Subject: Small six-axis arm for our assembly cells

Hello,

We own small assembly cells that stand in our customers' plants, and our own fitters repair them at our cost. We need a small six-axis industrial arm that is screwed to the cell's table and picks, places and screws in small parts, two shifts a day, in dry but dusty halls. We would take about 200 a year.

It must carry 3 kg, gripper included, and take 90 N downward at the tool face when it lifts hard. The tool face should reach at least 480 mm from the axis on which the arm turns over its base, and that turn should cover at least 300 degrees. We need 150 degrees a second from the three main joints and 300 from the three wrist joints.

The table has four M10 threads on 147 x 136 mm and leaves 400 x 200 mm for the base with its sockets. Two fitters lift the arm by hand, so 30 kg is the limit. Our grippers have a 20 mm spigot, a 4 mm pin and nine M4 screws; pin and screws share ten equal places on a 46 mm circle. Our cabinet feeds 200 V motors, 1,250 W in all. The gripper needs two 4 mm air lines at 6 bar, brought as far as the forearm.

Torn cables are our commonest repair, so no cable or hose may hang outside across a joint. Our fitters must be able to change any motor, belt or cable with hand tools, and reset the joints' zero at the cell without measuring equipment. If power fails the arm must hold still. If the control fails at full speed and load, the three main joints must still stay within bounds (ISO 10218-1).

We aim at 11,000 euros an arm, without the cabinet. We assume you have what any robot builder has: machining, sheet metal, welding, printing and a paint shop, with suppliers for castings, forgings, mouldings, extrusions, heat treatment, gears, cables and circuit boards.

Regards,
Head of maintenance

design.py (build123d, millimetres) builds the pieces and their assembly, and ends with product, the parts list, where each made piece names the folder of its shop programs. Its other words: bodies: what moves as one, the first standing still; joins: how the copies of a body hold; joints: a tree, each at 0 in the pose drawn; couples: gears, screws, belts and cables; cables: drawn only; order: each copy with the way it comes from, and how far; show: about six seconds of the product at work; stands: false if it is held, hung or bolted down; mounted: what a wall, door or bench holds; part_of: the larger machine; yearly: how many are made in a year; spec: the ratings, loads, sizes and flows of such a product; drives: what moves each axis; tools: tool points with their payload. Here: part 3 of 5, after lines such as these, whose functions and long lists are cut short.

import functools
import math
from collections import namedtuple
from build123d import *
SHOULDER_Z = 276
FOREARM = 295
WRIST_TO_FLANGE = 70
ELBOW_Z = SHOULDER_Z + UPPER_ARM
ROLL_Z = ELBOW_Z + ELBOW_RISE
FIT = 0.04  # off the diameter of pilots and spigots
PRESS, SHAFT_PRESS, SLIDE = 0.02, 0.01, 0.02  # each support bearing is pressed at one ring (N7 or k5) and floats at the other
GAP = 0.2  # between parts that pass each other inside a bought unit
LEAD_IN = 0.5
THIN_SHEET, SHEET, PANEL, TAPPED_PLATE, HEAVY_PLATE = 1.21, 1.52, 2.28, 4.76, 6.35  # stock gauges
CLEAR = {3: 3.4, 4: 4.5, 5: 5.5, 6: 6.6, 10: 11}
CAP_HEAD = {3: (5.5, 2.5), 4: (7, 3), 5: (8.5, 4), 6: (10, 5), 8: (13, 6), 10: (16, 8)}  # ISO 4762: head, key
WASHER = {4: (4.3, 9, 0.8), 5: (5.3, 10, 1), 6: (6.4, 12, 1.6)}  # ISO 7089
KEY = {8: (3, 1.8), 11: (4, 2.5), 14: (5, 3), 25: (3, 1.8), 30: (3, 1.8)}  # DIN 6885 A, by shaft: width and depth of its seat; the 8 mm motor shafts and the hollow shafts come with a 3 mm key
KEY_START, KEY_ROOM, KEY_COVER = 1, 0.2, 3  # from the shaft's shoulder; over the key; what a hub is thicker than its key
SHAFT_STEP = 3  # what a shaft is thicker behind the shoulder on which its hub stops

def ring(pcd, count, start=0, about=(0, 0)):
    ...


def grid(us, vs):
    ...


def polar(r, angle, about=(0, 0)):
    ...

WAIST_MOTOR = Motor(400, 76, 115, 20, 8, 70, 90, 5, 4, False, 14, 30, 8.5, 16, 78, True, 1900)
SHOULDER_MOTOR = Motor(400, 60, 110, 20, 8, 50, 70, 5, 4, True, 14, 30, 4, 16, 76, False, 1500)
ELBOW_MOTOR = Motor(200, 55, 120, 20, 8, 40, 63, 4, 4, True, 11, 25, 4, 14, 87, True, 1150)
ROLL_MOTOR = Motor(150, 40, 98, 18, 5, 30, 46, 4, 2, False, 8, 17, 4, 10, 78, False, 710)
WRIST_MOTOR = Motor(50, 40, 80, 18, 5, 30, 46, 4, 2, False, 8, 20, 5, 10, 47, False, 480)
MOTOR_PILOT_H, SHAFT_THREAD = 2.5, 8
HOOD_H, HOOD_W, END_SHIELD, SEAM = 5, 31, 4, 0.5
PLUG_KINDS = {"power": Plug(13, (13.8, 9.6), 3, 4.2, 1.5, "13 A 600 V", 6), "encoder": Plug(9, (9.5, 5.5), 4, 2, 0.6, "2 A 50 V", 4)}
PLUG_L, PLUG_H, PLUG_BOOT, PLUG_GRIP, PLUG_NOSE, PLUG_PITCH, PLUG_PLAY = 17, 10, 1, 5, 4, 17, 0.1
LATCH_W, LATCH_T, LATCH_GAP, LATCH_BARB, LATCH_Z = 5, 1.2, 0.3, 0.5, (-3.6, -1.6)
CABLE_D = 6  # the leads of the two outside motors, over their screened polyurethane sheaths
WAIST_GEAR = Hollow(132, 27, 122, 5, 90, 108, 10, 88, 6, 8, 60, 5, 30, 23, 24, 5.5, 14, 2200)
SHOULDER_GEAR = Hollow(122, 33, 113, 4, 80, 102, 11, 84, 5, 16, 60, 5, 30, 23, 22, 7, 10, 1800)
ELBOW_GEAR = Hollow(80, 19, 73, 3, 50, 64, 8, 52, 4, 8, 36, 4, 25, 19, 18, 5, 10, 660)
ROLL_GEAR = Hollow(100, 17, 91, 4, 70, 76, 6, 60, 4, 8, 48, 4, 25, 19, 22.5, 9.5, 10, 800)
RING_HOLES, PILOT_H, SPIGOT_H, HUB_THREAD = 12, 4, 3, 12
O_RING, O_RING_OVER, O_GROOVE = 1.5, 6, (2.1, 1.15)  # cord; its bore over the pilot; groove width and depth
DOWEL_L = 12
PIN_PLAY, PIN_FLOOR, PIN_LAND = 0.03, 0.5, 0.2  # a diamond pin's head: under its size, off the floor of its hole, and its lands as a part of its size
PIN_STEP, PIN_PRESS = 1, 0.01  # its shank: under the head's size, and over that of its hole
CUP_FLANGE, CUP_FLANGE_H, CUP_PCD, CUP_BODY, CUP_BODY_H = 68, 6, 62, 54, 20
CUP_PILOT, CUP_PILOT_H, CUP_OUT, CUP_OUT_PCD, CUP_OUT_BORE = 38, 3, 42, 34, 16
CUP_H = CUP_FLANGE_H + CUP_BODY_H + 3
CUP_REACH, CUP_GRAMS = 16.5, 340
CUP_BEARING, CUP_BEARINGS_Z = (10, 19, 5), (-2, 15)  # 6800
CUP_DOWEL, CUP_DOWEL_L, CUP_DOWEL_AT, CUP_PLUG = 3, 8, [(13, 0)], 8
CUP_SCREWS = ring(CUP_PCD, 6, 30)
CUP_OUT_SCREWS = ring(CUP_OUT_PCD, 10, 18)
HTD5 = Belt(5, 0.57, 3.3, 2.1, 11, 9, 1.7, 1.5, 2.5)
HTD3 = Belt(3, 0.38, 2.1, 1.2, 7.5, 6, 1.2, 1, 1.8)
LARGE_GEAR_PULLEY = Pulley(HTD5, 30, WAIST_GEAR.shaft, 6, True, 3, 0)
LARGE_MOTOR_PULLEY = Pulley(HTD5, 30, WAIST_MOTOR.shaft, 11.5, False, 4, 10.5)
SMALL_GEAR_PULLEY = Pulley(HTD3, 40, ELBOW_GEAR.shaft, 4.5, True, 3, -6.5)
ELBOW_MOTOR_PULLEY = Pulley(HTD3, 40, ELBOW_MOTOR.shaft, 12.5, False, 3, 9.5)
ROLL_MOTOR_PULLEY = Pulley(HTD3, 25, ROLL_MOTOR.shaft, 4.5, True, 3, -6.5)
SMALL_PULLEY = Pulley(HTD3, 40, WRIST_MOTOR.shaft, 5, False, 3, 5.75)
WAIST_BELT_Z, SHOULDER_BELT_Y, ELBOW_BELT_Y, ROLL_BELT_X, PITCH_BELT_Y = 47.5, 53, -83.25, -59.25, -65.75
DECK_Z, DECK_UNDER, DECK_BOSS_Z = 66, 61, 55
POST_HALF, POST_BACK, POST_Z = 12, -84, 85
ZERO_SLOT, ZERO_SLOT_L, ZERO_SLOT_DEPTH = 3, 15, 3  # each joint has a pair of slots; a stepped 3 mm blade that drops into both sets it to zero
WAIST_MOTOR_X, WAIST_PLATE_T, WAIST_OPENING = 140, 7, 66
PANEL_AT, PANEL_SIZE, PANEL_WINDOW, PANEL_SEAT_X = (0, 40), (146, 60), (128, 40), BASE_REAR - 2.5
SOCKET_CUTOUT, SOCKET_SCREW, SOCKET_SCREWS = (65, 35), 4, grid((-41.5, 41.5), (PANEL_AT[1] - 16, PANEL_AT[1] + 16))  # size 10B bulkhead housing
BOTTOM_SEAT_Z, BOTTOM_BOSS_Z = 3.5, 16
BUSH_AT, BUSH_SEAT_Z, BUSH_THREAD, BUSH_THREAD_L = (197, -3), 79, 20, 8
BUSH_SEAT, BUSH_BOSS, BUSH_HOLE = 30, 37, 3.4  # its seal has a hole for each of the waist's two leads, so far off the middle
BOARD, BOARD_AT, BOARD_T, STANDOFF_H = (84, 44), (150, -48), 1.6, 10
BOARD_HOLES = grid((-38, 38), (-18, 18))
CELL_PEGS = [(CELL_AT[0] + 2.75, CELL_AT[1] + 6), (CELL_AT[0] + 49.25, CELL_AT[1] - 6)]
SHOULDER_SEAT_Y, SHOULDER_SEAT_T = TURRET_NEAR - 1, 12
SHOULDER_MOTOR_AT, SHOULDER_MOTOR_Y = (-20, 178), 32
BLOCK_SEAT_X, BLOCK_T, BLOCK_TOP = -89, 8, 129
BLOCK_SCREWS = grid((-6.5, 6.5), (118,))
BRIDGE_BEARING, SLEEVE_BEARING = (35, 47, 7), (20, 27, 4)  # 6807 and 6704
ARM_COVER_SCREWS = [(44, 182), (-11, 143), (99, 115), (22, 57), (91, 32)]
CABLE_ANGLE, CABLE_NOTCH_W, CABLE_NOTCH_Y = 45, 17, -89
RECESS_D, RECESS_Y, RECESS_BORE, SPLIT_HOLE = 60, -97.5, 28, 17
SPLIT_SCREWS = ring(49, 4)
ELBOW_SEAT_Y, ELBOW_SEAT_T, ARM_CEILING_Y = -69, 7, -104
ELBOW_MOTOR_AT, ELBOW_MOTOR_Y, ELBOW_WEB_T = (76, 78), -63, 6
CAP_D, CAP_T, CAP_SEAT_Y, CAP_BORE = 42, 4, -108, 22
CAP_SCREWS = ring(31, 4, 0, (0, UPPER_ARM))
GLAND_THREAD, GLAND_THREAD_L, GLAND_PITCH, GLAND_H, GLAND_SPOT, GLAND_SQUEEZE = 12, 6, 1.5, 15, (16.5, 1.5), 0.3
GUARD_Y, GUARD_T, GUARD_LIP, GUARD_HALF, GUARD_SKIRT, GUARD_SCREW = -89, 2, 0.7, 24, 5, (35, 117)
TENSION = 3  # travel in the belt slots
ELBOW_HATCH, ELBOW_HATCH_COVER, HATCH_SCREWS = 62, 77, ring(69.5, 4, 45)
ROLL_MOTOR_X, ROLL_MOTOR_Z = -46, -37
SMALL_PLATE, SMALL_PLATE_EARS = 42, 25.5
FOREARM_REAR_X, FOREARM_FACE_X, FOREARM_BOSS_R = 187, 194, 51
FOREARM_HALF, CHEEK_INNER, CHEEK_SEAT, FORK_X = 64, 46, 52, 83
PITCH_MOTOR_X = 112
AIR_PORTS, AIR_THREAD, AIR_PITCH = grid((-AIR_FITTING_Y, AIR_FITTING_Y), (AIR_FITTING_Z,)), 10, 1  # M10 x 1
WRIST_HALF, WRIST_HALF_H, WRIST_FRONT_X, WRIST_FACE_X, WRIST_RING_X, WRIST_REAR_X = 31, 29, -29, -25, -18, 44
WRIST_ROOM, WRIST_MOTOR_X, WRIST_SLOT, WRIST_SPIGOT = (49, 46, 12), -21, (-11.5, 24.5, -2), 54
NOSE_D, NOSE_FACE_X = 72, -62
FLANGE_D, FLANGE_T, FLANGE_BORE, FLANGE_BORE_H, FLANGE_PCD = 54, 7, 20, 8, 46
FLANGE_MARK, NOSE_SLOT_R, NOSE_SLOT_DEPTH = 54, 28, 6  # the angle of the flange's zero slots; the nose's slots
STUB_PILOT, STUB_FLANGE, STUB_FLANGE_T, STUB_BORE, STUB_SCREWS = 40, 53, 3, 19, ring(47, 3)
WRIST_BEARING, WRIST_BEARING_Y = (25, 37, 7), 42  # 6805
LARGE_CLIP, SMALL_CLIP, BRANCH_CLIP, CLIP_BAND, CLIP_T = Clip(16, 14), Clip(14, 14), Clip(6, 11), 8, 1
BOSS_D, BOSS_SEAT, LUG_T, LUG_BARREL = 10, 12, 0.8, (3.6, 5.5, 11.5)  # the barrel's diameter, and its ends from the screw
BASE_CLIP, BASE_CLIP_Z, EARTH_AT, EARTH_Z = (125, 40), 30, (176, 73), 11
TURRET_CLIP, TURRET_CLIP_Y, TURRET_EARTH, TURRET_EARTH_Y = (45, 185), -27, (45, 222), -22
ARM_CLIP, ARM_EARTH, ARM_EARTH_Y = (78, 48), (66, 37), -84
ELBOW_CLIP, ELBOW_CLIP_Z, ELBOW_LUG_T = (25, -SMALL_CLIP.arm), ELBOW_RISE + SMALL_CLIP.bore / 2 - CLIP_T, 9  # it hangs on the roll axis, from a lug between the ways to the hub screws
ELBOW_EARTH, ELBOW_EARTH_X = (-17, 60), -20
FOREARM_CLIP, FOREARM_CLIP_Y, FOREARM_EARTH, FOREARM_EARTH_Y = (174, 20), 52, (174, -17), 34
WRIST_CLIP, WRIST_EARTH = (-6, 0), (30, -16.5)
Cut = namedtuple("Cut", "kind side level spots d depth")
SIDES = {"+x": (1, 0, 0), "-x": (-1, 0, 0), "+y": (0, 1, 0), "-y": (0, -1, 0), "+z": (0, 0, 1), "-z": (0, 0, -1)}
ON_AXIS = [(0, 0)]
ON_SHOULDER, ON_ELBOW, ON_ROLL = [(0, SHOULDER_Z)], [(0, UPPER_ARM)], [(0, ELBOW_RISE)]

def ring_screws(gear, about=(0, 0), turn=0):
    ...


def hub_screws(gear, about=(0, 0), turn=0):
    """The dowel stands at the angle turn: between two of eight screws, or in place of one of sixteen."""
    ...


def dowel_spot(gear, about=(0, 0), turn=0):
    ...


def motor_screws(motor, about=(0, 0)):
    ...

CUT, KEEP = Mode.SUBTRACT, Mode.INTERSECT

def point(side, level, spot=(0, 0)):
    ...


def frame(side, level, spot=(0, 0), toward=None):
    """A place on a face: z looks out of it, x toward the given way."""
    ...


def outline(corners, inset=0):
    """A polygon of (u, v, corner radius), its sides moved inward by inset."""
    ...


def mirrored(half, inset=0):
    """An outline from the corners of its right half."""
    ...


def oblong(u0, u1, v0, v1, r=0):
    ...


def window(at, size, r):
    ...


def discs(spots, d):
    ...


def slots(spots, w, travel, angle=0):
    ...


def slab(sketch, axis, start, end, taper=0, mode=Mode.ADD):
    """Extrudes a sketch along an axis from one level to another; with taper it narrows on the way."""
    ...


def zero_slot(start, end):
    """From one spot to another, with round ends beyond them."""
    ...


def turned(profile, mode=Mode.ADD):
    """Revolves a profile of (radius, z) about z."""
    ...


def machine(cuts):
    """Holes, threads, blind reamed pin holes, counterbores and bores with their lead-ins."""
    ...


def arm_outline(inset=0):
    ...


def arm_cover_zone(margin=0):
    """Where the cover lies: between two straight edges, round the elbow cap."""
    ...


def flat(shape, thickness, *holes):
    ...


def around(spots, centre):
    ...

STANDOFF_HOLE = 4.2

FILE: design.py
SMALL_PLATE_CUTS = [Cut("bore", "+z", TAPPED_PLATE, ON_AXIS, WRIST_MOTOR.pilot, TAPPED_PLATE), Cut("tap through", "+z", TAPPED_PLATE, motor_screws(WRIST_MOTOR), WRIST_MOTOR.screw, TAPPED_PLATE)]


def make_small_motor_plate():
    """Slides in its slots to tension the roll or pitch belt"""
    half, ear, tip = SMALL_PLATE / 2, 7.5, SMALL_PLATE_EARS + 5
    quarter = [(half, half, 2), (ear, half, 2), (ear, tip, 5)]
    side = quarter + [(-u, v, r) for u, v, r in quarter[::-1]]
    ears = slots(grid((0,), (-SMALL_PLATE_EARS, SMALL_PLATE_EARS)), CLEAR[4], TENSION)
    with BuildPart() as plate:
        add(flat(outline(side + [(-u, -v, r) for u, v, r in side]), TAPPED_PLATE, ears))
        machine(SMALL_PLATE_CUTS)
    return plate.part


def make_arm_cover():
    with BuildSketch() as shape:
        add(arm_outline(0.3))
        add(arm_cover_zone(0.5), mode=KEEP)
    return flat(shape.sketch, PANEL, discs(ARM_COVER_SCREWS, CLEAR[3]))


def make_cable_plate():
    """One half of the split plate round the harness in the shoulder ring."""
    with BuildSketch() as shape:
        Circle(RECESS_D / 2 - 0.5)
        Circle(SPLIT_HOLE / 2, mode=CUT)
        add(oblong(0.4, RECESS_D, -RECESS_D, RECESS_D), mode=KEEP)
    return flat(shape.sketch, SHEET, discs([polar(math.hypot(*SPLIT_SCREWS[0]), a) for a in (-45, 45)], CLEAR[3]))


def make_elbow_hatch():
    """Closes the opening through which the elbow hub is screwed on"""
    return flat(discs(ON_AXIS, ELBOW_HATCH_COVER), PANEL, discs(HATCH_SCREWS, CLEAR[3]))


def make_battery_board():
    """Keeps the encoders' turn counts while the cabinet is off"""
    return flat(window((0, 0), BOARD, 2), BOARD_T, discs(BOARD_HOLES, 3.2), discs(CELL_PEGS, 2.64))


BLOCK_FOOT = POST_Z + 1
BLOCK_CUTS = [Cut("seat", "+z", BLOCK_T, BLOCK_SCREWS, 6, 4), Cut("drill", "+z", BLOCK_T - 4, BLOCK_SCREWS, CLEAR[3], BLOCK_T - 4)]


def block_outline():
    return oblong(-POST_HALF, POST_HALF, BLOCK_FOOT, BLOCK_TOP, 1)


def block_slot():
    return slots([(0, BLOCK_FOOT)], ZERO_SLOT, 2 * ZERO_SLOT_L - ZERO_SLOT, 90)


def make_zero_block():
    """A blade laid in its slot and the post's sets the waist to zero."""
    with BuildPart() as block:
        slab(block_outline(), "z", 0, BLOCK_T)
        slab(oblong(-20, 20, BLOCK_TOP - 6, BLOCK_TOP + 1), "z", BLOCK_T - 2, BLOCK_T, mode=CUT)
        slab(block_slot(), "z", BLOCK_T - 3, BLOCK_T, mode=CUT)
        machine(BLOCK_CUTS)
    return block.part


# ---------------------------------------------------------------- turned pieces: outside and inside as (diameter, z), from the bottom up
def body_of(outside, inside=None):
    inside = inside or [(0, outside[0][1]), (0, outside[-1][1])]
    turned([(d / 2, z) for d, z in outside + inside[::-1]])


def key_middle(step, length):
    return step + KEY_START + length / 2


def key_top(d):
    width, depth = KEY[d]
    return d / 2 + width - depth


def key_outline(d, middle, length):
    return slots([(0, middle)], KEY[d][0], length - KEY[d][0], 90)


def keyseat(d, middle, length):
    """In a shaft, toward +x."""
    slab(key_outline(d, middle, length), "x", d / 2 - KEY[d][1], d, mode=CUT)


def keyway(d, start, end):
    """In a hub, toward +x."""
    slab(oblong(0, key_top(d) + KEY_ROOM, -KEY[d][0] / 2, KEY[d][0] / 2), "z", start, end, mode=CUT)


def hub_d(bore):
    return bore + 2 * (KEY[bore][0] + KEY_COVER)


def pulley_d(pulley):
    return pulley.teeth * pulley.belt.pitch / math.pi - 2 * pulley.belt.pitch_line


def pulley_profile(pulley):
    """z = 0 is the middle of the teeth. The two pulleys of a belt have their flanges on opposite sides."""
    belt, bore = pulley.belt, pulley.bore
    d, hub, half = pulley_d(pulley), hub_d(bore), belt.face / 2
    outside = [(d + 2 * belt.rim, -half - belt.flange), (d + 2 * belt.rim, -half), (d, -half), (d, half)]
    if pulley.behind:
        outside = [(hub, -half - belt.flange - pulley.hub), (hub, -half - belt.flange), *outside]
    else:
        outside += [(hub, half), (hub, half + pulley.hub)]
    low, high = outside[0][1], outside[-1][1]
    return outside, [(bore + 0.6, low), (bore, low + 0.3), (bore, high - 0.3), (bore + 0.6, high)]


def groove_centre(pulley):
    """The radius at which the round bottom of a tooth groove is centred."""
    return pulley_d(pulley) / 2 - pulley.belt.groove_depth + pulley.belt.groove / 2


def make_pulley(pulley):
    """A timing pulley with one flange. Its key carries the torque; a set screw on the key keeps it against the shaft's shoulder"""
    belt, (outside, inside) = pulley.belt, pulley_profile(pulley)
    with BuildPart() as wheel:
        body_of(outside, inside)
        with BuildSketch(Plane.XY.offset(-belt.face / 2)):
            with PolarLocations(groove_centre(pulley) + 1, pulley.teeth):
                SlotCenterToCenter(2, belt.groove)
        extrude(amount=belt.face, mode=CUT)
        keyway(pulley.bore, outside[0][1], outside[-1][1])
        slab(discs([(0, pulley.screw_z)], pulley.screw), "x", 0, pulley_d(pulley), mode=CUT)
    return wheel.part


def make_large_gear_pulley():
    return make_pulley(LARGE_GEAR_PULLEY)


def make_large_motor_pulley():
    return make_pulley(LARGE_MOTOR_PULLEY)


def make_small_gear_pulley():
    return make_pulley(SMALL_GEAR_PULLEY)


def make_elbow_motor_pulley():
    return make_pulley(ELBOW_MOTOR_PULLEY)


def make_roll_motor_pulley():
    return make_pulley(ROLL_MOTOR_PULLEY)


def make_small_pulley():
    return make_pulley(SMALL_PULLEY)


SLEEVE_FLANGE_T, ROLL_SLEEVE_NOSE, SLEEVE_JOURNAL_L = 2, 6, 6.5
WAIST_SLEEVE_L, SHOULDER_SLEEVE_L, ELBOW_SLEEVE_L, ROLL_SLEEVE_L = 70, 145, 48.5, 54


def sleeve_profile(gear, length, nose=0, journal=0):
    """Keeps the harness off the spinning input shaft; the link clamps its flange to the unit.
    A nose lines the link's hole; a journal, which runs in a bearing, holds the end of the long one."""
    flange, d = gear.shaft + SHAFT_STEP + 1.5, gear.bore - 1.5
    end = journal - SLIDE if journal else d
    bore = (journal - 3.5) if journal else d - 3
    outside = [(d, -nose), (d, -GAP)] * (nose > 0) + [(flange, -GAP), (flange, SLEEVE_FLANGE_T), (d, SLEEVE_FLANGE_T)]
    outside += [(d, length - SLEEVE_JOURNAL_L), (end, length - SLEEVE_JOURNAL_L), (end, length - 0.3), (end - 0.6, length)] if journal else [(d, length)]
    low = outside[0][1]
    return outside, [(bore + 1.6, low), (bore, low + 0.8), (bore, length - 0.8), (bore + 1.6, length)]


def make_sleeve(*sizes):
    with BuildPart() as sleeve:
        body_of(*sleeve_profile(*sizes))
    return sleeve.part


def make_waist_sleeve():
    return make_sleeve(WAIST_GEAR, WAIST_SLEEVE_L)


def make_shoulder_sleeve():
    return make_sleeve(SHOULDER_GEAR, SHOULDER_SLEEVE_L, 0, SLEEVE_BEARING[0])


def make_elbow_sleeve():
    return make_sleeve(ELBOW_GEAR, ELBOW_SLEEVE_L)


def make_roll_sleeve():
    return make_sleeve(ROLL_GEAR, ROLL_SLEEVE_L, ROLL_SLEEVE_NOSE)


# The shoulder's input shaft is carried across the turret, with a key at each end; z = 0 lies just beyond the end of the unit's shaft
EXTENSION_SOCKET = SHOULDER_GEAR.reach - SHOULDER_GEAR.step + 0.5
EXTENSION_Y = SHOULDER_SEAT_Y + SHOULDER_GEAR.step + EXTENSION_SOCKET
EXTENSION_SCREW_Z, CHIP_HOLE, CHIP_HOLE_Z = key_middle(-EXTENSION_SOCKET, SHOULDER_GEAR.key), 4, -2

EXTENSION_SEAT, EXTENSION_END = SHOULDER_MOTOR_Y - EXTENSION_Y, SHOULDER_BELT_Y + HTD5.face / 2 + 2 - EXTENSION_Y
EXTENSION_STEP = SHOULDER_BELT_Y + pulley_profile(LARGE_GEAR_PULLEY)[0][0][1] - EXTENSION_Y
EXTENSION_KEY = key_middle(EXTENSION_STEP, WAIST_GEAR.key), WAIST_GEAR.key


def extension_profile():
    d, bore, journal = SHOULDER_GEAR.shaft, SHOULDER_GEAR.bore, BRIDGE_BEARING[0] + SHAFT_PRESS
    outside = [(hub_d(d), -EXTENSION_SOCKET), (hub_d(d), 3), (BRIDGE_BEARING[0] + 2.5, 3), (BRIDGE_BEARING[0] + 2.5, EXTENSION_SEAT), (journal, EXTENSION_SEAT), (journal, EXTENSION_STEP - LEAD_IN),
               (BRIDGE_BEARING[0] - 2 * LEAD_IN, EXTENSION_STEP), (d - FIT, EXTENSION_STEP), (d - FIT, EXTENSION_END - LEAD_IN), (d - 2 * LEAD_IN, EXTENSION_END)]
    seat, floor = SLEEVE_BEARING[1] - PRESS, EXTENSION_END - SLEEVE_BEARING[2]
    return outside, [(d + 2 * LEAD_IN, -EXTENSION_SOCKET), (d, LEAD_IN - EXTENSION_SOCKET), (d, EXTENSION_SEAT - 5), (bore, EXTENSION_SEAT - 1), (bore, floor), (seat, floor), (seat, EXTENSION_END - 0.3), (seat + 0.6, EXTENSION_END)]


def make_shoulder_extension():
    """The keyway in the socket runs out into a cross hole."""
    d = SHOULDER_GEAR.shaft
    with BuildPart() as shaft:
        body_of(*extension_profile())
        keyseat(d, *EXTENSION_KEY)
        keyway(d, -EXTENSION_SOCKET, CHIP_HOLE_Z)
        slab(discs([(0, CHIP_HOLE_Z)], CHIP_HOLE), "x", 0, d, mode=CUT)
        slab(discs([(0, EXTENSION_SCREW_Z)], 3), "x", 0, d, mode=CUT)
    return shaft.part


CAP_PROFILE = [(CAP_D, 0), (CAP_D, CAP_T - 0.5), (CAP_D - 1, CAP_T)]
CAP_CUTS = [Cut("seat", "+z", CAP_T, around(CAP_SCREWS, ON_ELBOW[0]), 6, 2.5), Cut("drill", "+z", CAP_T - 2.5, around(CAP_SCREWS, ON_ELBOW[0]), CLEAR[3], CAP_T - 2.5)]


def make_elbow_cap():
    with BuildPart() as cap:
        body_of(CAP_PROFILE)
        machine(CAP_CUTS)
    return cap.part


# The wrist's hollow stub and its bearing cap in the far cheek
STUB_SEAT, STUB_END = WRIST_BEARING_Y - WRIST_HALF - 0.3, WRIST_BEARING_Y - WRIST_HALF + WRIST_BEARING[2]
STUB_PROFILE = (
    [(STUB_PILOT - 1, -3), (STUB_PILOT - FIT, -2.5), (STUB_PILOT - FIT, 0), (STUB_FLANGE, 0), (STUB_FLANGE, STUB_FLANGE_T), (WRIST_BEARING[0] + 3, STUB_FLANGE_T), (WRIST_BEARING[0] + 3, STUB_SEAT),
     (WRIST_BEARING[0] - SLIDE, STUB_SEAT), (WRIST_BEARING[0] - SLIDE, STUB_END - LEAD_IN), (WRIST_BEARING[0] - 1, STUB_END)],
    [(STUB_BORE + 10, -3), (STUB_BORE, 2), (STUB_BORE, STUB_END - 1), (STUB_BORE + 2, STUB_END)],
)
STUB_CUTS = [Cut("drill", "-z", 0, STUB_SCREWS, CLEAR[3], STUB_FLANGE_T)]
BEARING_CAP_T, BEARING_CAP_LOW = 4, WRIST_BEARING_Y - CHEEK_SEAT - 1
CAP_SHOULDER = WRIST_HALF + STUB_END + SLEEVE_FLANGE_T + 0.6 - CHEEK_SEAT
BEARING_CAP_PROFILE = (
    [(CUP_BODY - 1, BEARING_CAP_LOW), (CUP_BODY - FIT, BEARING_CAP_LOW + LEAD_IN), (CUP_BODY - FIT, 0), (CUP_FLANGE, 0), (CUP_FLANGE, BEARING_CAP_T)],
    [(WRIST_BEARING[1] + 1, BEARING_CAP_LOW), (WRIST_BEARING[1] - PRESS, BEARING_CAP_LOW + LEAD_IN), (WRIST_BEARING[1] - PRESS, BEARING_CAP_LOW + 1 + WRIST_BEARING[2]), (33.5, BEARING_CAP_LOW + 1 + WRIST_BEARING[2]),
     (33.5, CAP_SHOULDER), (STUB_BORE + 1, CAP_SHOULDER), (STUB_BORE + 1, BEARING_CAP_T)],
)
BEARING_CAP_CUTS = [Cut("drill", "+z", BEARING_CAP_T, CUP_SCREWS, CLEAR[3], BEARING_CAP_T)]


def wrist_sleeve_profile():
    """Keeps the flange motor's leads off stub and bearing cap, which shut its flange in; z = 0 lies on the stub's end"""
    d, flange, bore, low, high = STUB_BORE - 0.1, STUB_BORE + 5, STUB_BORE - 3, -14, 8
    outside = [(d - 0.6, low), (d, low + 0.3), (d, 0), (flange, 0), (flange, SLEEVE_FLANGE_T), (d, SLEEVE_FLANGE_T), (d, high)]
    return outside, [(bore + 1.6, low), (bore, low + 0.8), (bore, high - 0.8), (bore + 1.6, high)]


def make_wrist_sleeve():
    with BuildPart() as sleeve:
        body_of(*wrist_sleeve_profile())
    return sleeve.part


def make_wrist_stub():
    with BuildPart() as stub:
        body_of(*STUB_PROFILE)
        machine(STUB_CUTS)
    return stub.part


def make_bearing_cap():
    with BuildPart() as cap:
        body_of(*BEARING_CAP_PROFILE)
        machine(BEARING_CAP_CUTS)
    return cap.part


# The flange motor hangs on this ring and slides into the wrist housing from the front; z = 0 lies on the housing.
RING_T, RING_LOW = WRIST_FACE_X - WRIST_FRONT_X, WRIST_FACE_X - WRIST_MOTOR_X
RING_PROFILE = (
    [(WRIST_SPIGOT - 1, RING_LOW), (WRIST_SPIGOT - FIT, RING_LOW + LEAD_IN), (WRIST_SPIGOT - FIT, 0), (NOSE_D, 0), (NOSE_D, RING_T)],
    [(WRIST_MOTOR.pilot + 1, RING_LOW), (WRIST_MOTOR.pilot, RING_LOW + LEAD_IN), (WRIST_MOTOR.pilot, RING_T - CUP_PILOT_H - GAP), (CUP_PILOT, RING_T - CUP_PILOT_H - GAP), (CUP_PILOT, RING_T - LEAD_IN), (CUP_PILOT + 1, RING_T)],
)
RING_CUTS = [Cut("drill", "+z", RING_T, CUP_SCREWS, CLEAR[3], RING_T), Cut("tap through", "+z", RING_T, ring(WRIST_MOTOR.pcd, 2, -45), WRIST_MOTOR.screw, RING_T - RING_LOW)]


def make_wrist_ring():
    with BuildPart() as adapter:
        body_of(*RING_PROFILE)
        slab(oblong(-WRIST_HALF, WRIST_HALF, -NOSE_D, NOSE_D), "z", RING_LOW, RING_T, mode=KEEP)
        machine(RING_CUTS)
    return adapter.part


NOSE_L, NOSE_SINK = WRIST_FRONT_X - NOSE_FACE_X, 3.3
NOSE_PROFILE = (
    [(NOSE_D, GAP), (NOSE_D, NOSE_L - 1.5), (NOSE_D - 3, NOSE_L)],
    [(CUP_FLANGE + 0.4, GAP), (CUP_FLANGE + 0.4, CUP_FLANGE_H), (CUP_BODY + 1, CUP_FLANGE_H), (CUP_BODY, CUP_FLANGE_H + LEAD_IN), (CUP_BODY, CUP_FLANGE_H + CUP_BODY_H + 0.5),
     (CUP_OUT + 1, CUP_FLANGE_H + CUP_BODY_H + 0.5), (CUP_OUT + 1, NOSE_L)],
)
NOSE_CUTS = [Cut("seat", "+z", NOSE_L, CUP_SCREWS, 6, NOSE_SINK), Cut("drill", "+z", NOSE_L - NOSE_SINK, CUP_SCREWS, CLEAR[3], NOSE_L - NOSE_SINK - CUP_FLANGE_H)]


def nose_slots():
    """The zero slots of pitch and flange."""
    return [zero_slot(polar(NOSE_SLOT_R + ZERO_SLOT / 2, angle), polar(NOSE_D / 2 + 2, angle)) for angle in (0, FLANGE_MARK)]


def make_wrist_nose():
    with BuildPart() as nose:
        body_of(*NOSE_PROFILE)
        for slot in nose_slots():
            slab(slot, "z", NOSE_L, NOSE_L - NOSE_SLOT_DEPTH, mode=CUT)
        machine(NOSE_CUTS)
    return nose.part


# The tool face: a centre of 20 H7, a pin hole of 4 H7 and nine M4 holes, for screws that enter 7 at most; z = 0 lies on the unit's output, to which a dowel clocks it.
FLANGE_H, FLANGE_SINK = WRIST_TO_FLANGE + WRIST_FRONT_X - CUP_H, 6
FLANGE_PROFILE = (
    [(CUP_OUT_BORE - 1, -3), (CUP_OUT_BORE - FIT, -2.5), (CUP_OUT_BORE - FIT, 0), (CUP_OUT - 1, 0), (CUP_OUT - 1, FLANGE_H - FLANGE_T), (FLANGE_D, FLANGE_H - FLANGE_T), (FLANGE_D, FLANGE_H - 0.5), (FLANGE_D - 1, FLANGE_H)],
    [(8, -3), (8, FLANGE_H - FLANGE_BORE_H), (FLANGE_BORE, FLANGE_H - FLANGE_BORE_H), (FLANGE_BORE, FLANGE_H - LEAD_IN), (FLANGE_BORE + 1, FLANGE_H)],
)
FLANGE_CUTS = [
    Cut("seat", "+z", FLANGE_H, CUP_OUT_SCREWS, 6.5, FLANGE_SINK),
    Cut("drill", "+z", FLANGE_H - FLANGE_SINK, CUP_OUT_SCREWS, CLEAR[3], FLANGE_H - FLANGE_SINK),
    Cut("tap through", "+z", FLANGE_H, ring(FLANGE_PCD, 10)[1:], 4, FLANGE_T),
    Cut("ream", "+z", FLANGE_H, ring(FLANGE_PCD, 10)[:1], 4, FLANGE_T),
    Cut("ream", "+z", FLANGE_H, CUP_DOWEL_AT, CUP_DOWEL - PIN_STEP, FLANGE_H),
]


def flange_slot():
    return zero_slot(polar(FLANGE_D / 2 - ZERO_SLOT_DEPTH + ZERO_SLOT / 2, FLANGE_MARK), polar(FLANGE_D / 2 + 2, FLANGE_MARK))


def make_tool_flange():
    with BuildPart() as flange:
        body_of(*FLANGE_PROFILE)
        slab(flange_slot(), "z", FLANGE_H, FLANGE_H - FLANGE_T, mode=CUT)
        machine(FLANGE_CUTS)
    return flange.part


# ---------------------------------------------------------------- bought: servo motors; the shaft points along +z from the flange at z = 0, hood and key toward +x
def motor_section(motor, inset=0):
    half, notch = motor.frame / 2, CAP_HEAD[motor.screw][0] / 2 + 1
    inner = motor.pcd / 2 * math.sqrt(0.5) - notch
    corner = [(half, inner, 1), (inner, inner, notch), (inner, half, 1)]
    return outline([(su * u, sv * v, r) for su, sv in ((1, 1), (-1, 1), (-1, -1), (1, -1)) for u, v, r in corner[:: su * sv]], inset)


def motor_inside(motor):
    """Diameters of rotor and brake, and where stator and body end."""
    body = motor.length - motor.cap
    return round(0.45 * motor.frame), round(0.72 * motor.frame), round(0.68 * body), body


def hood_place(motor):
    """The middle of the hood's top; the leads leave toward its +x."""
    return frame("+x", motor.frame / 2 + HOOD_H, (0, -motor.hood), SIDES["+z" if motor.lengthwise else "-y"])


def socket_side(motor, kind):
    return PLUG_PITCH / 2 * (1 if (kind == "power") == motor.lengthwise else -1)


def plug_nose(plug, play=0):
    u, v, key = plug.nose[0] / 2 + play, plug.nose[1] / 2 + play, plug.pitch / 3
    return outline([(-u, -v, 0.5), (u, -v, 0.5), (u, v - key, 0), (u - key, v, 0), (-u, v, 0.5)])


def plug_contacts(plug):
    return grid([plug.pitch * (k - (plug.columns - 1) / 2) for k in range(plug.columns)], (-plug.pitch / 2, plug.pitch / 2))


def motor_hood(motor):
    """Both sockets with their pins, and the notches that the latches catch in; z = 0 is its top."""
    with BuildPart(mode=Mode.PRIVATE) as hood:
        slab(window((0, 0), (PLUG_L, HOOD_W), 1), "z", 0, -HOOD_H)
        for kind, plug in PLUG_KINDS.items():
            side = Pos(0, socket_side(motor, kind))
            slab(side * plug_nose(plug, PLUG_PLAY), "z", 0, -PLUG_NOSE, mode=CUT)
            slab(side * discs(plug_contacts(plug), plug.pin), "z", -PLUG_NOSE, -LEAD_IN)
            slab(side * window((-PLUG_L / 2, 0), (2 * (LATCH_BARB + PLUG_PLAY), LATCH_W + 1), 0), "z", LATCH_Z[0] - PLUG_PLAY, LATCH_Z[1] + PLUG_PLAY, mode=CUT)
    return hood.part


def make_motor_stator(motor):
    rotor, brake, stator, body = motor_inside(motor)
    with BuildPart() as case:
        slab(window((0, 0), (motor.frame, motor.frame), 3 if motor.frame == 40 else 6), "z", 0, -motor.flange)
        slab(motor_section(motor), "z", -motor.flange, END_SHIELD + SEAM - body)
        slab(motor_section(motor, SEAM), "z", END_SHIELD + SEAM - body, END_SHIELD - body)
        slab(motor_section(motor), "z", END_SHIELD - body, -body)
        slab(discs(ON_AXIS, motor.pilot - FIT), "z", 0, MOTOR_PILOT_H)
        slab(discs(motor_screws(motor), motor.screw if motor.tapped else CLEAR[motor.screw]), "z", 0, -motor.flange, mode=CUT)
        neck = (motor.shaft + SHAFT_STEP) / 2 + 0.02
        body_bore = [(0, MOTOR_PILOT_H), (neck, MOTOR_PILOT_H), (neck, -motor.flange), (rotor / 2 + 0.5, -motor.flange), (rotor / 2 + 0.5, -stator), (brake / 2, -stator), (brake / 2, -body), (0, -body)]
        turned(body_bore, CUT)
    return case.part


def make_motor_brake(motor):
    _, brake, stator, body = motor_inside(motor)
    with BuildPart() as coil:
        body_of([(brake, -body), (brake, -stator - 4)], [(motor.shaft + 0.04, -body), (motor.shaft + 0.04, -stator - 4)])
    return coil.part


def make_motor_encoder(motor):
    """The encoder's cap with its four screws, and the duct that joins it to the hood on the body."""
    _, brake, _, body = motor_inside(motor)
    half, hood_end = motor.frame / 2, motor.hood + (PLUG_L if motor.lengthwise else HOOD_W) / 2
    with BuildPart() as cap:
        slab(motor_section(motor), "z", -body, 1.5 - motor.length)
        slab(discs(ON_AXIS, brake), "z", 1.5 - motor.length, -motor.length)
        slab(discs(ring((brake + motor.frame) / 2, 4), motor.frame / 10), "z", 1.5 - motor.length, -motor.length)
        slab(discs(ON_AXIS, brake - 4), "z", -body, 4 - motor.length, mode=CUT)
        slab(oblong(half, half + HOOD_H / 2, -LATCH_W, LATCH_W), "z", 1 - hood_end, 4 - motor.length)
        add(hood_place(motor) * motor_hood(motor))
    return cap.part


def make_motor_rotor(motor):
    """Shaft, magnets, brake disc and encoder disc."""
    rotor, brake, stator, body = motor_inside(motor)
    d, neck, disc = motor.shaft - FIT / 2, motor.shaft + SHAFT_STEP, -body - 6
    with BuildPart() as shaft:
        body_of([(brake - 8, disc - 1), (brake - 8, disc), (d, disc), (d, -stator - 3.7), (brake - 2, -stator - 3.7), (brake - 2, -stator - 1), (rotor, -stator - 1),
                 (rotor, -motor.flange - GAP), (neck, -motor.flange - GAP), (neck, motor.step), (d, motor.step), (d, motor.shaft_l - LEAD_IN), (d - 1, motor.shaft_l)])
        keyseat(motor.shaft, key_middle(motor.step, motor.key), motor.key)
        if motor == WRIST_MOTOR:
            slab(discs(ON_AXIS, 3), "z", motor.shaft_l, motor.shaft_l - SHAFT_THREAD, mode=CUT)
    return shaft.part


def make_motor_plug(kind):
    """z = 0 lies on the hood and the lead leaves toward +x. The seal in its boot is sized to the lead, and is left off"""
    plug, back, (tip, catch) = PLUG_KINDS[kind], -PLUG_L / 2, LATCH_Z
    inner, outer, barb, root = back - LATCH_GAP, back - LATCH_GAP - LATCH_T, back + LATCH_BARB, PLUG_H - LATCH_T
    latch = [(back, PLUG_H), (outer, PLUG_H), (outer, tip), (inner, tip), (barb, catch - 0.3), (barb, catch), (inner, catch), (inner, root), (back, root)]
    with BuildPart() as housing:
        slab(window((0, 0), (PLUG_L, plug.wide), 1), "z", 0, PLUG_H)
        slab(plug_nose(plug), "z", 0, -PLUG_NOSE)
        slab(discs(plug_contacts(plug), plug.pin), "z", -PLUG_NOSE, 0, mode=CUT)
        slab(outline([(x, z, 0) for x, z in latch]), "y", -LATCH_W / 2, LATCH_W / 2)
        slab(discs([(0, PLUG_H / 2)], CABLE_D + 2), "x", 0, PLUG_L / 2 + PLUG_BOOT)
        slab(discs([(0, PLUG_H / 2)], CABLE_D), "x", PLUG_L / 2 + PLUG_BOOT, PLUG_L / 2 + PLUG_BOOT - PLUG_GRIP, mode=CUT)
    return housing.part


# ---------------------------------------------------------------- bought: hollow strain wave units; the ring lies on z = 0 and the hub looks toward +z
def hub_face(gear):
    return gear.ring_h + gear.hub_h


def wave_d(gear):
    return gear.hub_pcd - gear.hub_screw - 5


def make_gear_ring(gear):
    """Outer race, flexspline flange and input cover, with the groove of its O-ring."""
    groove, width, depth = gear.pilot + O_RING_OVER + O_RING, *O_GROOVE
    seam, neck = round(0.37 * gear.ring_h), gear.shaft + SHAFT_STEP
    outside = [(gear.pilot - 1, -PILOT_H), (gear.pilot - FIT, LEAD_IN - PILOT_H), (gear.pilot - FIT, 0), (groove - width, 0), (groove - width, depth), (groove + width, depth), (groove + width, 0), (gear.od, 0),
               (gear.od, seam - 0.4), (gear.od - 0.8, seam), (gear.od, seam + 0.4), (gear.od, gear.ring_h - 0.5), (gear.od - 1, gear.ring_h)]
    inside = [(neck + 2, -PILOT_H), (neck + 2, SLEEVE_FLANGE_T - PILOT_H), (neck + 0.04, SLEEVE_FLANGE_T - PILOT_H), (neck + 0.04, 4), (gear.hub + 0.06, 4), (gear.hub + 0.06, gear.ring_h)]
    with BuildPart() as race:
        body_of(outside, inside)
        slab(discs(ring_screws(gear), CLEAR[gear.ring_screw]), "z", 0, gear.ring_h, mode=CUT)
    return race.part


def make_gear_hub(gear):
    """Inner race and circular spline."""
    top, end, neck = hub_face(gear), hub_face(gear) + SPIGOT_H, gear.shaft + SHAFT_STEP
    outside = [(gear.hub, 4 + GAP), (gear.hub, top - 0.5), (gear.hub - 1, top), (gear.spigot - FIT, top), (gear.spigot - FIT, end - LEAD_IN), (gear.spigot - 1, end)]
    inside = [(wave_d(gear) + 0.4, 4 + GAP), (wave_d(gear) + 0.4, top - 5), (neck + 0.04, top - 5), (neck + 0.04, end - SLEEVE_FLANGE_T), (neck + 2, end - SLEEVE_FLANGE_T), (neck + 2, end)]
    with BuildPart() as hub:
        body_of(outside, inside)
        slab(discs(hub_screws(gear), gear.hub_screw), "z", top, top - HUB_THREAD - 1, mode=CUT)
        slab(discs(dowel_spot(gear), gear.dowel), "z", top, top - DOWEL_L / 2, mode=CUT)
    return hub.part


def gear_key(gear):
    """The middle and length of the input shaft's key."""
    middle = key_middle(gear.step, gear.key)
    return hub_face(gear) + middle if gear == ROLL_GEAR else -middle, gear.key


def make_gear_input(gear):
    """The hollow shaft with its wave generator; it stands out behind the ring, and in the roll unit beyond the hub."""
    top, d, neck = hub_face(gear), gear.shaft - FIT / 2, gear.shaft + SHAFT_STEP
    if gear == ROLL_GEAR:
        low, step, high = SLEEVE_FLANGE_T + 0.5 - PILOT_H, top + gear.step, top + gear.reach
        outside = [(neck, low), (neck, step), (d, step), (d, high - LEAD_IN), (d - 1, high)]
    else:
        low, step, high = -gear.reach, -gear.step, top + SPIGOT_H - SLEEVE_FLANGE_T - 0.5
        outside = [(d - 1, low), (d, low + LEAD_IN), (d, step), (neck, step), (neck, high)]
    with BuildPart() as shaft:
        body_of(outside, [(gear.bore, low), (gear.bore, high)])
        with BuildSketch(Plane.XY.offset(4 + GAP)):
            Ellipse(wave_d(gear) / 2, wave_d(gear) / 2 - 1)
            Circle(gear.bore / 2 + 1, mode=CUT)
        extrude(amount=top - 9 - 2 * GAP)
        keyseat(gear.shaft, *gear_key(gear))
    return shaft.part


def make_o_ring(gear):
    with BuildPart() as seal:
        Torus((gear.pilot + O_RING_OVER + O_RING) / 2, O_RING / 2)
    return seal.part


# ---------------------------------------------------------------- bought: cup-type units; z = 0 is the back of the flange
CUP_HUB, CUP_WAVE, CUP_WALL, CUP_WAVE_END = 14, 27, 3, 15
CUP_KEY = -key_middle(CUP_PILOT_H + 1.5, WRIST_MOTOR.key), WRIST_MOTOR.key


def make_cup_housing(with_shaft):
    """The back wall holds the input shaft's rear bearing, or has a pilot for the motor's ring."""
    top = CUP_FLANGE_H + CUP_BODY_H
    back, bore = (CUP_BEARINGS_Z[0], CUP_BEARING[1]) if with_shaft else (-CUP_PILOT_H, CUP_HUB + 0.04)
    outside = [(CUP_PILOT - 1, back), (CUP_PILOT - FIT, back + LEAD_IN), (CUP_PILOT - FIT, 0), (CUP_FLANGE, 0), (CUP_FLANGE, CUP_FLANGE_H), (CUP_BODY - FIT, CUP_FLANGE_H), (CUP_BODY - FIT, top - LEAD_IN), (CUP_BODY - 1, top)]
    with BuildPart() as housing:
        body_of(outside, [(bore, back), (bore, CUP_WALL), (CUP_OUT + 0.02, CUP_WALL), (CUP_OUT + 0.02, top)])
        slab(discs(CUP_SCREWS, CLEAR[3]), "z", 0, CUP_FLANGE_H, mode=CUT)
    return housing.part


def make_cup_output(with_shaft):
    """It holds the input shaft's front bearing, or has a plugged hole for the wave generator's screw and a dowel for the tool flange."""
    with BuildPart() as output:
        body_of([(CUP_OUT - FIT, CUP_WALL + GAP), (CUP_OUT - FIT, CUP_H - LEAD_IN), (CUP_OUT - 1, CUP_H)])
        slab(discs(ON_AXIS, CUP_WAVE + 0.4), "z", CUP_WALL, CUP_WAVE_END + GAP, mode=CUT)
        slab(discs(ON_AXIS, CUP_OUT_BORE), "z", CUP_H, CUP_H - 4, mode=CUT)
        slab(discs(CUP_OUT_SCREWS, 3), "z", CUP_H, CUP_H - 8, mode=CUT)
        if with_shaft:
            seat = CUP_BEARINGS_Z[1] + CUP_BEARING[2]
            slab(discs(ON_AXIS, CUP_BEARING[1]), "z", CUP_WALL, seat, mode=CUT)
            slab(discs(ON_AXIS, CUP_BEARING[1] - 3), "z", seat, seat + 0.5, mode=CUT)
        else:
            slab(discs(ON_AXIS, CUP_PLUG), "z", CUP_WALL, CUP_H, mode=CUT)
            slab(discs(CUP_DOWEL_AT, CUP_DOWEL), "z", CUP_H, CUP_H - CUP_DOWEL_L / 2, mode=CUT)
    return output.part


def make_cup_input(with_shaft):
    """The wave generator, with a shaft for a pulley, or with a keyed bore that an end screw draws against the motor shaft's shoulder."""
    d, journal, end = WRIST_MOTOR.shaft, CUP_BEARING[0], CUP_BEARINGS_Z[1] + CUP_BEARING[2]
    with BuildPart() as wave:
        with BuildSketch(Plane.XY.offset(CUP_WALL + 1)):
            Ellipse(CUP_WAVE / 2, CUP_WAVE / 2 - 0.6)
        extrude(amount=9)
        if with_shaft:
            body_of([(d - 1, -CUP_REACH), (d - FIT / 2, LEAD_IN - CUP_REACH), (d - FIT / 2, -CUP_PILOT_H), (journal, -CUP_PILOT_H), (journal, CUP_WALL), (journal + 2, CUP_WALL),
                     (journal + 2, CUP_WAVE_END), (journal, CUP_WAVE_END), (journal, end)])
            keyseat(d, *CUP_KEY)
        else:
            floor = WRIST_MOTOR.shaft_l - WRIST_MOTOR.step - CUP_PILOT_H + 0.3
            slab(discs(ON_AXIS, CUP_HUB), "z", -CUP_PILOT_H, CUP_WAVE_END)
            slab(discs(ON_AXIS, d), "z", -CUP_PILOT_H, floor, mode=CUT)
            slab(discs(ON_AXIS, CLEAR[3]), "z", floor, CUP_WAVE_END, mode=CUT)
            keyway(d, -CUP_PILOT_H, floor)
    return wave.part


# ---------------------------------------------------------------- bought: belts, bearings, fittings, fasteners
def belt_loop(large, small, centres):
    """Round two circles of these radii, the second at +x."""
    angle = math.degrees(math.acos((large - small) / centres))
    upper, lower = ([polar(large, a), polar(small, a, (centres, 0))] for a in (angle, -angle))
    with BuildSketch(mode=Mode.PRIVATE) as loop:
        with BuildLine():
            Line(*upper)
            ThreePointArc(upper[1], (centres + small, 0), lower[1])
            Line(*lower[::-1])
            ThreePointArc(lower[0], (-large, 0), upper[0])
        make_face()
    return loop.sketch


def make_belt(axis):
    """Its teeth lie in the pulleys' grooves and are left off"""
    belt, radii = DRIVES[axis].belt, [pulley_d(pulley) / 2 for pulley in DRIVES[axis].pulleys]
    with BuildPart() as band:
        slab(belt_loop(*(r + belt.back for r in radii), centres(axis)), "z", -belt.width / 2, belt.width / 2)
        slab(belt_loop(*radii, centres(axis)), "z", -belt.width / 2, belt.width / 2, mode=CUT)
    return band.part


def make_bearing_ring(size, inner):
    bore, od, width = size
    split = bore + 0.32 * (od - bore)
    low, high = (bore, split) if inner else (split + 0.04, od)
    with BuildPart() as race:
        body_of([(high, 0), (high, width)], [(low, 0), (low, width)])
    return race.part


def make_air_fitting():
    """It grips a tube at each end; the inner collet is a plain bore"""
    with BuildPart() as fitting:
        body_of([(AIR_THREAD, -5), (AIR_THREAD, 0), (15, 0), (15, 7), (17, 7), (17, 12), (15.5, 13), (11, 13), (11, 14.5), (13, 14.5), (13, 16)], [(4.1, -5), (4.1, 8), (6.1, 8), (6.1, 16)])
        with BuildSketch():
            RegularPolygon(8.5, 6, major_radius=False)
            Circle(6, mode=CUT)
        extrude(amount=6)
    return fitting.part


def gland_body(thread, length, flats, high):
    """A hexagon on its thread, and the domed nut that squeezes the seal."""
    neck = thread - 1
    body_of([(thread, -length), (thread, 0), (neck, 0), (neck, high - 3), (flats - 1, high - 3), (flats - 4, high)])
    with BuildSketch(mode=Mode.PRIVATE) as hexagon:
        RegularPolygon(flats / 2, 6, major_radius=False, rotation=30)
    slab(hexagon.sketch, "z", 0, 3)
    slab(hexagon.sketch, "z", 4, high - 3)


def make_cable_bush():
    """Its seal is drawn as one with it"""
    with BuildPart() as bush:
        gland_body(BUSH_THREAD, BUSH_THREAD_L, BUSH_THREAD + 2, 12)
        slab(discs(ON_AXIS, BUSH_THREAD - 5), "z", -BUSH_THREAD_L, 4, mode=CUT)
        slab(discs(grid((0,), (-BUSH_HOLE, BUSH_HOLE)), CABLE_D), "z", 4, 12, mode=CUT)
    return bush.part


def make_arm_gland():
    """Its seal is drawn as one with it"""
    with BuildPart() as gland:
        gland_body(GLAND_THREAD, GLAND_THREAD_L, GLAND_THREAD + 2, GLAND_H)
        slab(discs(ON_AXIS, CABLE_D + 1), "z", -GLAND_THREAD_L, 6, mode=CUT)
        slab(discs(ON_AXIS, CABLE_D - GLAND_SQUEEZE), "z", 6, GLAND_H, mode=CUT)
    return gland.part


SOCKET_DEPTH = 17


def make_socket():
    """Bulkhead housing with an insert of 42 pins and earth; z = 0 lies on the panel."""
    with BuildPart() as socket:
        slab(window((0, 0), (93, 43), 5), "z", 0, 3)
        slab(window((0, 0), (73, 42), 5), "z", 3, 26)
        slab(window((0, 0), (67, 36), 3), "z", 16, 26, mode=CUT)
        slab(window((0, 0), (59, 30), 2), "z", 0, -SOCKET_DEPTH)
        slab(discs(grid(range(-18, 19, 6), (-12.5, -7.5, -2.5, 2.5, 7.5, 12.5)), 1.6), "z", 16, 24)
        slab(discs([(0, 18)], 5), "x", -39.5, -35.5)
        slab(discs([(0, 18)], 5), "x", 35.5, 39.5)
        slab(discs(around(SOCKET_SCREWS, PANEL_AT), CLEAR[SOCKET_SCREW]), "z", 0, 3, mode=CUT)
    return socket.part


def make_harness_clip(size):
    """The screw stands at the origin; the loop lies along x, toward +y. Where fewer leads pass, a wrap of rubber tape fills it"""
    rise = size.bore / 2 + CLIP_T
    with BuildPart() as clip:
        slab(discs([(size.arm, rise)], 2 * rise), "x", -CLIP_BAND / 2, CLIP_BAND / 2)
        slab(oblong(-4, size.arm - 2, 0, 2 * CLIP_T), "x", -CLIP_BAND / 2, CLIP_BAND / 2)
        slab(discs([(size.arm, rise)], size.bore), "x", -CLIP_BAND / 2, CLIP_BAND / 2, mode=CUT)
        slab(discs(ON_AXIS, CLEAR[3]), "z", 0, 2 * CLIP_T, mode=CUT)
    return clip.part


def make_earth_lug():
    """A ring terminal with its barrel toward +x; the teeth that bite into the bare seat are left off"""
    d, start, end = LUG_BARREL
    with BuildPart() as lug:
        slab(discs(ON_AXIS, 8), "z", 0, LUG_T)
        slab(oblong(0, start + 1, -1.5, 1.5), "z", 0, LUG_T)
        slab(discs([(0, d / 2 + 0.1)], d), "x", start, end)
        slab(discs(ON_AXIS, WASHER[4][0]), "z", 0, LUG_T, mode=CUT)
    return lug.part


def make_key(d, length):
    with BuildPart() as key:
        slab(key_outline(d, 0, length), "x", 0, KEY[d][0])
    return key.part


@functools.cache
def make_screw(standard, d, length):
    head, key = CAP_HEAD[d]
    tip = [(d - 0.6, -length), (d, 0.3 - length)]
    profile, top, key = {
        "ISO4762": ([(d, 0), (head, 0), (head, 0.9 * d), (head - 0.2 * d, d)], d, key),
        "ISO7380": ([(d, 0), (1.9 * d, 0), (1.9 * d, 0.1 * d), (1.6 * d, 0.35 * d), (d, 0.55 * d)], 0.55 * d, key - 0.5),
        "ISO10642": ([(d, -0.62 * d), (2.24 * d, 0)], 0, key - 0.5),
        "ISO4026": ([(d, 0)], 0, d / 2),
    }[standard]
    with BuildPart() as screw:
        body_of(tip + profile)
        with BuildSketch(Plane.XY.offset(top)):
            RegularPolygon(key / 2, 6, major_radius=False)
        extrude(amount=-0.45 * d, mode=CUT)
    return screw.part


def make_washer(d):
    bore, od, thickness = WASHER[d]
    return flat(discs(ON_AXIS, od), thickness, discs(ON_AXIS, bore))


def make_dowel(d):
    with BuildPart() as dowel:
        body_of([(d - 0.8, 0), (d, 0.4), (d, DOWEL_L - 0.4), (d - 0.8, DOWEL_L)])
    return dowel.part


def make_diamond_pin(d, length=DOWEL_L):
    """Its p6 shank is pressed into the link up to its e7 head, which lies below z = 0, slides into the unit's hub and bears only across x, so it clocks the link and leaves the centring to the pilot"""
    head, land, shank = length / 2 - PIN_FLOOR, PIN_LAND * d / 2, d - PIN_STEP + PIN_PRESS
    with BuildPart() as pin:
        body_of([(d - 1, -head), (d - PIN_PLAY, LEAD_IN - head), (d - PIN_PLAY, 0)])
        slab(mirrored([(land, -d / 2, 0), (0.45 * d, 0, 0), (land, d / 2, 0)]), "z", -head, 0, mode=KEEP)
        body_of([(shank, 0), (shank, length - head - LEAD_IN), (shank - 0.5, length - head)])
    return pin.part


def make_standoff():
    return flat(discs(ON_AXIS, STANDOFF_HOLE), STANDOFF_H, discs(ON_AXIS, 3))


# ---------------------------------------------------------------- where everything stands
ARM, ELBOW, WRIST = Pos(0, 0, SHOULDER_Z), Pos(0, 0, ELBOW_Z), Pos(-FOREARM, 0, ROLL_Z)
UP, DOWN = SIDES["+z"], SIDES["-z"]


def way_in_xz(angle):
    u, v = polar(1, angle)
    return u, 0, v


def frames(side, level, spots, link=Location()):
    return [link * frame(side, level, spot) for spot in spots]


def on(place, z, spots, flip=False):
    """Places on a piece at a height; flipped ones look toward its -z."""
    return [place * frame("-z" if flip else "+z", z, spot) for spot in spots]


def belt_place(link, side, level, gear, motor):
    toward = Vector(point(side, 0, motor)) - Vector(point(side, 0, gear))
    return link * frame(side, level, gear, toward.normalized())


def set_screw(d, shaft, body, place, z):
    """It bears on the key, and ends within the hub."""
    length = math.floor(KEY[shaft][1] + KEY_COVER)
    return Screws(SET, d, length, body, [place * frame("+x", key_top(shaft) + length, (0, z))])


GEAR_AT = {
    "Waist": frame("+z", DECK_Z),
    "Shoulder": frame("-y", SHOULDER_SEAT_Y, ON_SHOULDER[0], way_in_xz(CABLE_ANGLE)),
    "Elbow": ARM * frame("+y", ELBOW_SEAT_Y, ON_ELBOW[0]),
    "Roll": WRIST * frame("+x", FOREARM_FACE_X),
    "Pitch": WRIST * frame("+y", -CHEEK_SEAT - CUP_FLANGE_H),
    "Flange": WRIST * frame("-x", WRIST_FRONT_X, toward=SIDES["+y"]),
}
MOTOR_AT = {
    "Waist": frame("-z", DECK_Z + WAIST_PLATE_T, (WAIST_MOTOR_X, 0)),
    "Shoulder": frame("+y", SHOULDER_MOTOR_Y, SHOULDER_MOTOR_AT),
    "Elbow": ARM * frame("-y", ELBOW_MOTOR_Y, ELBOW_MOTOR_AT, UP),
    "Roll": ELBOW * frame("-x", ROLL_MOTOR_X, (0, ROLL_MOTOR_Z), UP),
    "Pitch": WRIST * frame("-y", -CHEEK_SEAT, (PITCH_MOTOR_X, 0)),
    "Flange": WRIST * frame("-x", WRIST_MOTOR_X, toward=DOWN),
}
FLANGE_WAVE_AT = WRIST * frame("-x", WRIST_FRONT_X, toward=DOWN)
EXTENSION_AT = frame("+y", EXTENSION_Y, ON_SHOULDER[0], way_in_xz(CABLE_ANGLE))
SLEEVE_BEARING_AT = EXTENSION_AT * Pos(0, 0, EXTENSION_END - SLEEVE_BEARING[2])

GEAR_PULLEY_AT = {
    "Waist": frame("-z", WAIST_BELT_Z),
    "Shoulder": frame("+y", SHOULDER_BELT_Y, ON_SHOULDER[0], way_in_xz(CABLE_ANGLE)),
    "Elbow": ARM * frame("-y", ELBOW_BELT_Y, ON_ELBOW[0]),
    "Roll": ELBOW * frame("+x", ROLL_BELT_X, ON_ROLL[0]),
    "Pitch": WRIST * frame("-y", PITCH_BELT_Y),
}
MOTOR_PULLEY_AT = {
    "Waist": frame("+z", WAIST_BELT_Z, (WAIST_MOTOR_X, 0)),
    "Shoulder": frame("-y", SHOULDER_BELT_Y, SHOULDER_MOTOR_AT),
    "Elbow": ARM * frame("+y", ELBOW_BELT_Y, ELBOW_MOTOR_AT, UP),
    "Roll": ELBOW * frame("-x", ROLL_BELT_X, (0, ROLL_MOTOR_Z), UP),
    "Pitch": WRIST * frame("+y", PITCH_BELT_Y, (PITCH_MOTOR_X, 0)),
}
BELT_AT = {
    "Waist": belt_place(Location(), "+z", WAIST_BELT_Z, (0, 0), (WAIST_MOTOR_X, 0)),
    "Shoulder": belt_place(Location(), "+y", SHOULDER_BELT_Y, ON_SHOULDER[0], SHOULDER_MOTOR_AT),
    "Elbow": belt_place(ARM, "+y", ELBOW_BELT_Y, ON_ELBOW[0], ELBOW_MOTOR_AT),
    "Roll": belt_place(ELBOW, "+x", ROLL_BELT_X, ON_ROLL[0], (0, ROLL_MOTOR_Z)),
    "Pitch": belt_place(WRIST, "+y", PITCH_BELT_Y, (0, 0), (PITCH_MOTOR_X, 0)),
}
BOTTOM_AT = frame("+z", BOTTOM_SEAT_Z - THIN_SHEET)
PANEL_PLACE = frame("+x", PANEL_SEAT_X, PANEL_AT)
BOARD_PLACE = BOTTOM_AT * Pos(*BOARD_AT, STANDOFF_H)
CLIP_AT = {
    "base": frame("-z", BASE_CLIP_Z, BASE_CLIP),
    "turret": frame("+y", TURRET_CLIP_Y, TURRET_CLIP, DOWN),
    "upper arm": ARM * frame("-y", GUARD_Y - GUARD_T, ARM_CLIP, way_in_xz(CABLE_ANGLE)),
    "elbow housing": ELBOW * frame("+z", ELBOW_CLIP_Z, ELBOW_CLIP),
    "forearm": WRIST * frame("+y", FOREARM_CLIP_Y, FOREARM_CLIP, DOWN),
    "wrist": WRIST * frame("-z", -WRIST_HALF_H, WRIST_CLIP, SIDES["+y"]),
}
CLIP_SIZES = dict(zip(CLIP_AT, (LARGE_CLIP, LARGE_CLIP, SMALL_CLIP, SMALL_CLIP, SMALL_CLIP, BRANCH_CLIP)))
CLIP_PLACES = {**CLIP_AT, "elbow housing": CLIP_AT["elbow housing"] * Pos(0, 0, 2 * CLIP_T) * Rot(0, 180, 0)}
LUG_AT = {
    "base": frame("-z", EARTH_Z, EARTH_AT, SIDES["-y"]),
    "turret": frame("+y", TURRET_EARTH_Y, TURRET_EARTH, DOWN),
    "upper arm": ARM * frame("-y", ARM_EARTH_Y, ARM_EARTH, way_in_xz(CABLE_ANGLE + 105)),
    "elbow housing": ELBOW * frame("+x", ELBOW_EARTH_X, ELBOW_EARTH, DOWN),
    "forearm": WRIST * frame("+y", FOREARM_EARTH_Y, FOREARM_EARTH, SIDES["-x"]),
    "wrist": WRIST * frame("-z", -WRIST_HALF_H, WRIST_EARTH, SIDES["-x"]),
}
BEARING_CAP_AT, STUB_AT = WRIST * frame("+y", CHEEK_SEAT), WRIST * frame("+y", WRIST_HALF)
TOOL_FLANGE_AT = GEAR_AT["Flange"] * Pos(0, 0, CUP_H)

# Torques are the lesser of the reducer's rating and what the motor gives after the unit's idle drag; no motor runs over 5000 rpm.
# At the roll's 17 N m the motor gives 17 / (80 x 0.85) + 0.25 / 1.6 = 0.41 of its 0.48 N m.
# The controller keeps the ranges, and keeps every link off turret, base, waist motor and table. That couples these limits:
#   elbow no lower than -37 with the roll beyond +-5 or the shoulder below -10, than -28 with the shoulder below -30, and than 0 with it below -55;
#   shoulder no lower than -85 with the elbow under 25, and than -104 with it under 100;
#   with the waist beyond +-120: shoulder no lower than -85; elbow no lower than -28, than 0 with the shoulder below -20, and than 35 with it below -55.
# axis: its link, the link that it moves, motor, hollow unit, belt, the two pulleys, the unit's ratio, direction, range, rated and peak N m, degrees a second
Drive = namedtuple("Drive", "on moves motor gear belt pulleys ratio axis range rated peak speed")
DRIVES = {
    "Waist": Drive("base", "turret", WAIST_MOTOR, WAIST_GEAR, HTD5, (LARGE_GEAR_PULLEY, LARGE_MOTOR_PULLEY), 80, "+z", [-170, 170], 63, 137, 210),
    "Shoulder": Drive("turret", "upper arm", SHOULDER_MOTOR, SHOULDER_GEAR, HTD5, (LARGE_GEAR_PULLEY, LARGE_MOTOR_PULLEY), 100, "+y", [-115, 45], 67, 157, 180),
    "Elbow": Drive("upper arm", "elbow housing", ELBOW_MOTOR, ELBOW_GEAR, HTD3, (SMALL_GEAR_PULLEY, ELBOW_MOTOR_PULLEY), 100, "+y", [-50, 155], 31, 70, 225),
    "Roll": Drive("elbow housing", "forearm", ROLL_MOTOR, ROLL_GEAR, HTD3, (SMALL_GEAR_PULLEY, ROLL_MOTOR_PULLEY), -50, "+x", [-190, 190], 17, 43, 375),
    "Pitch": Drive("forearm", "wrist", WRIST_MOTOR, None, HTD3, (SMALL_PULLEY, SMALL_PULLEY), -80, "+y", [-125, 125], 7.8, 23, 375),
    "Flange": Drive("wrist", "tool flange", WRIST_MOTOR, None, None, None, -50, "+x", [-360, 360], 5.4, 16, 500),
}
BELTED, HOLLOW = list(BELT_AT), [axis for axis, drive in DRIVES.items() if drive.gear]


def centres(axis):
    return (GEAR_PULLEY_AT[axis].position - MOTOR_PULLEY_AT[axis].position).length


def belt_length(axis):
    belt, (large, small) = DRIVES[axis].belt, (pulley.teeth for pulley in DRIVES[axis].pulleys)
    return round(2 * centres(axis) / belt.pitch + (large + small) / 2 + belt.pitch * ((large - small) / (2 * math.pi)) ** 2 / centres(axis)) * belt.pitch


# Each key: the body that turns with it, the place of its shaft, the shaft's diameter, its middle along the shaft and its length
Key = namedtuple("Key", "body place shaft middle length")
KEYS = {
    **{f"{axis} motor": Key(f"{axis.lower()} rotor", MOTOR_AT[axis], m.shaft, key_middle(m.step, m.key), m.key) for axis, (_, _, m, *_) in DRIVES.items()},
    **{f"{axis} gear": Key(f"{axis.lower()} input", GEAR_AT[axis], DRIVES[axis].gear.shaft, *gear_key(DRIVES[axis].gear)) for axis in HOLLOW},
    "Pitch gear": Key("pitch input", GEAR_AT["Pitch"], WRIST_MOTOR.shaft, *CUP_KEY),
    "Extension": Key("shoulder input", EXTENSION_AT, SHOULDER_GEAR.shaft, *EXTENSION_KEY),
}


def key_size(key):
    return f"{KEY[key.shaft][0]}x{key.length}"


def keys(size):
    return [key.place * Pos(key.shaft / 2 - KEY[key.shaft][1], 0, key.middle) * make_key(key.shaft, key.length) for key in KEYS.values() if key_size(key) == size]


def socket_place(axis, kind):
    motor = DRIVES[axis].motor
    return MOTOR_AT[axis] * hood_place(motor) * Pos(0, socket_side(motor, kind))


def sleeve_place(axis):
    gear = DRIVES[axis].gear
    return GEAR_AT[axis] * (frame("+z", -PILOT_H) if axis == "Roll" else frame("-z", hub_face(gear) + SPIGOT_H))
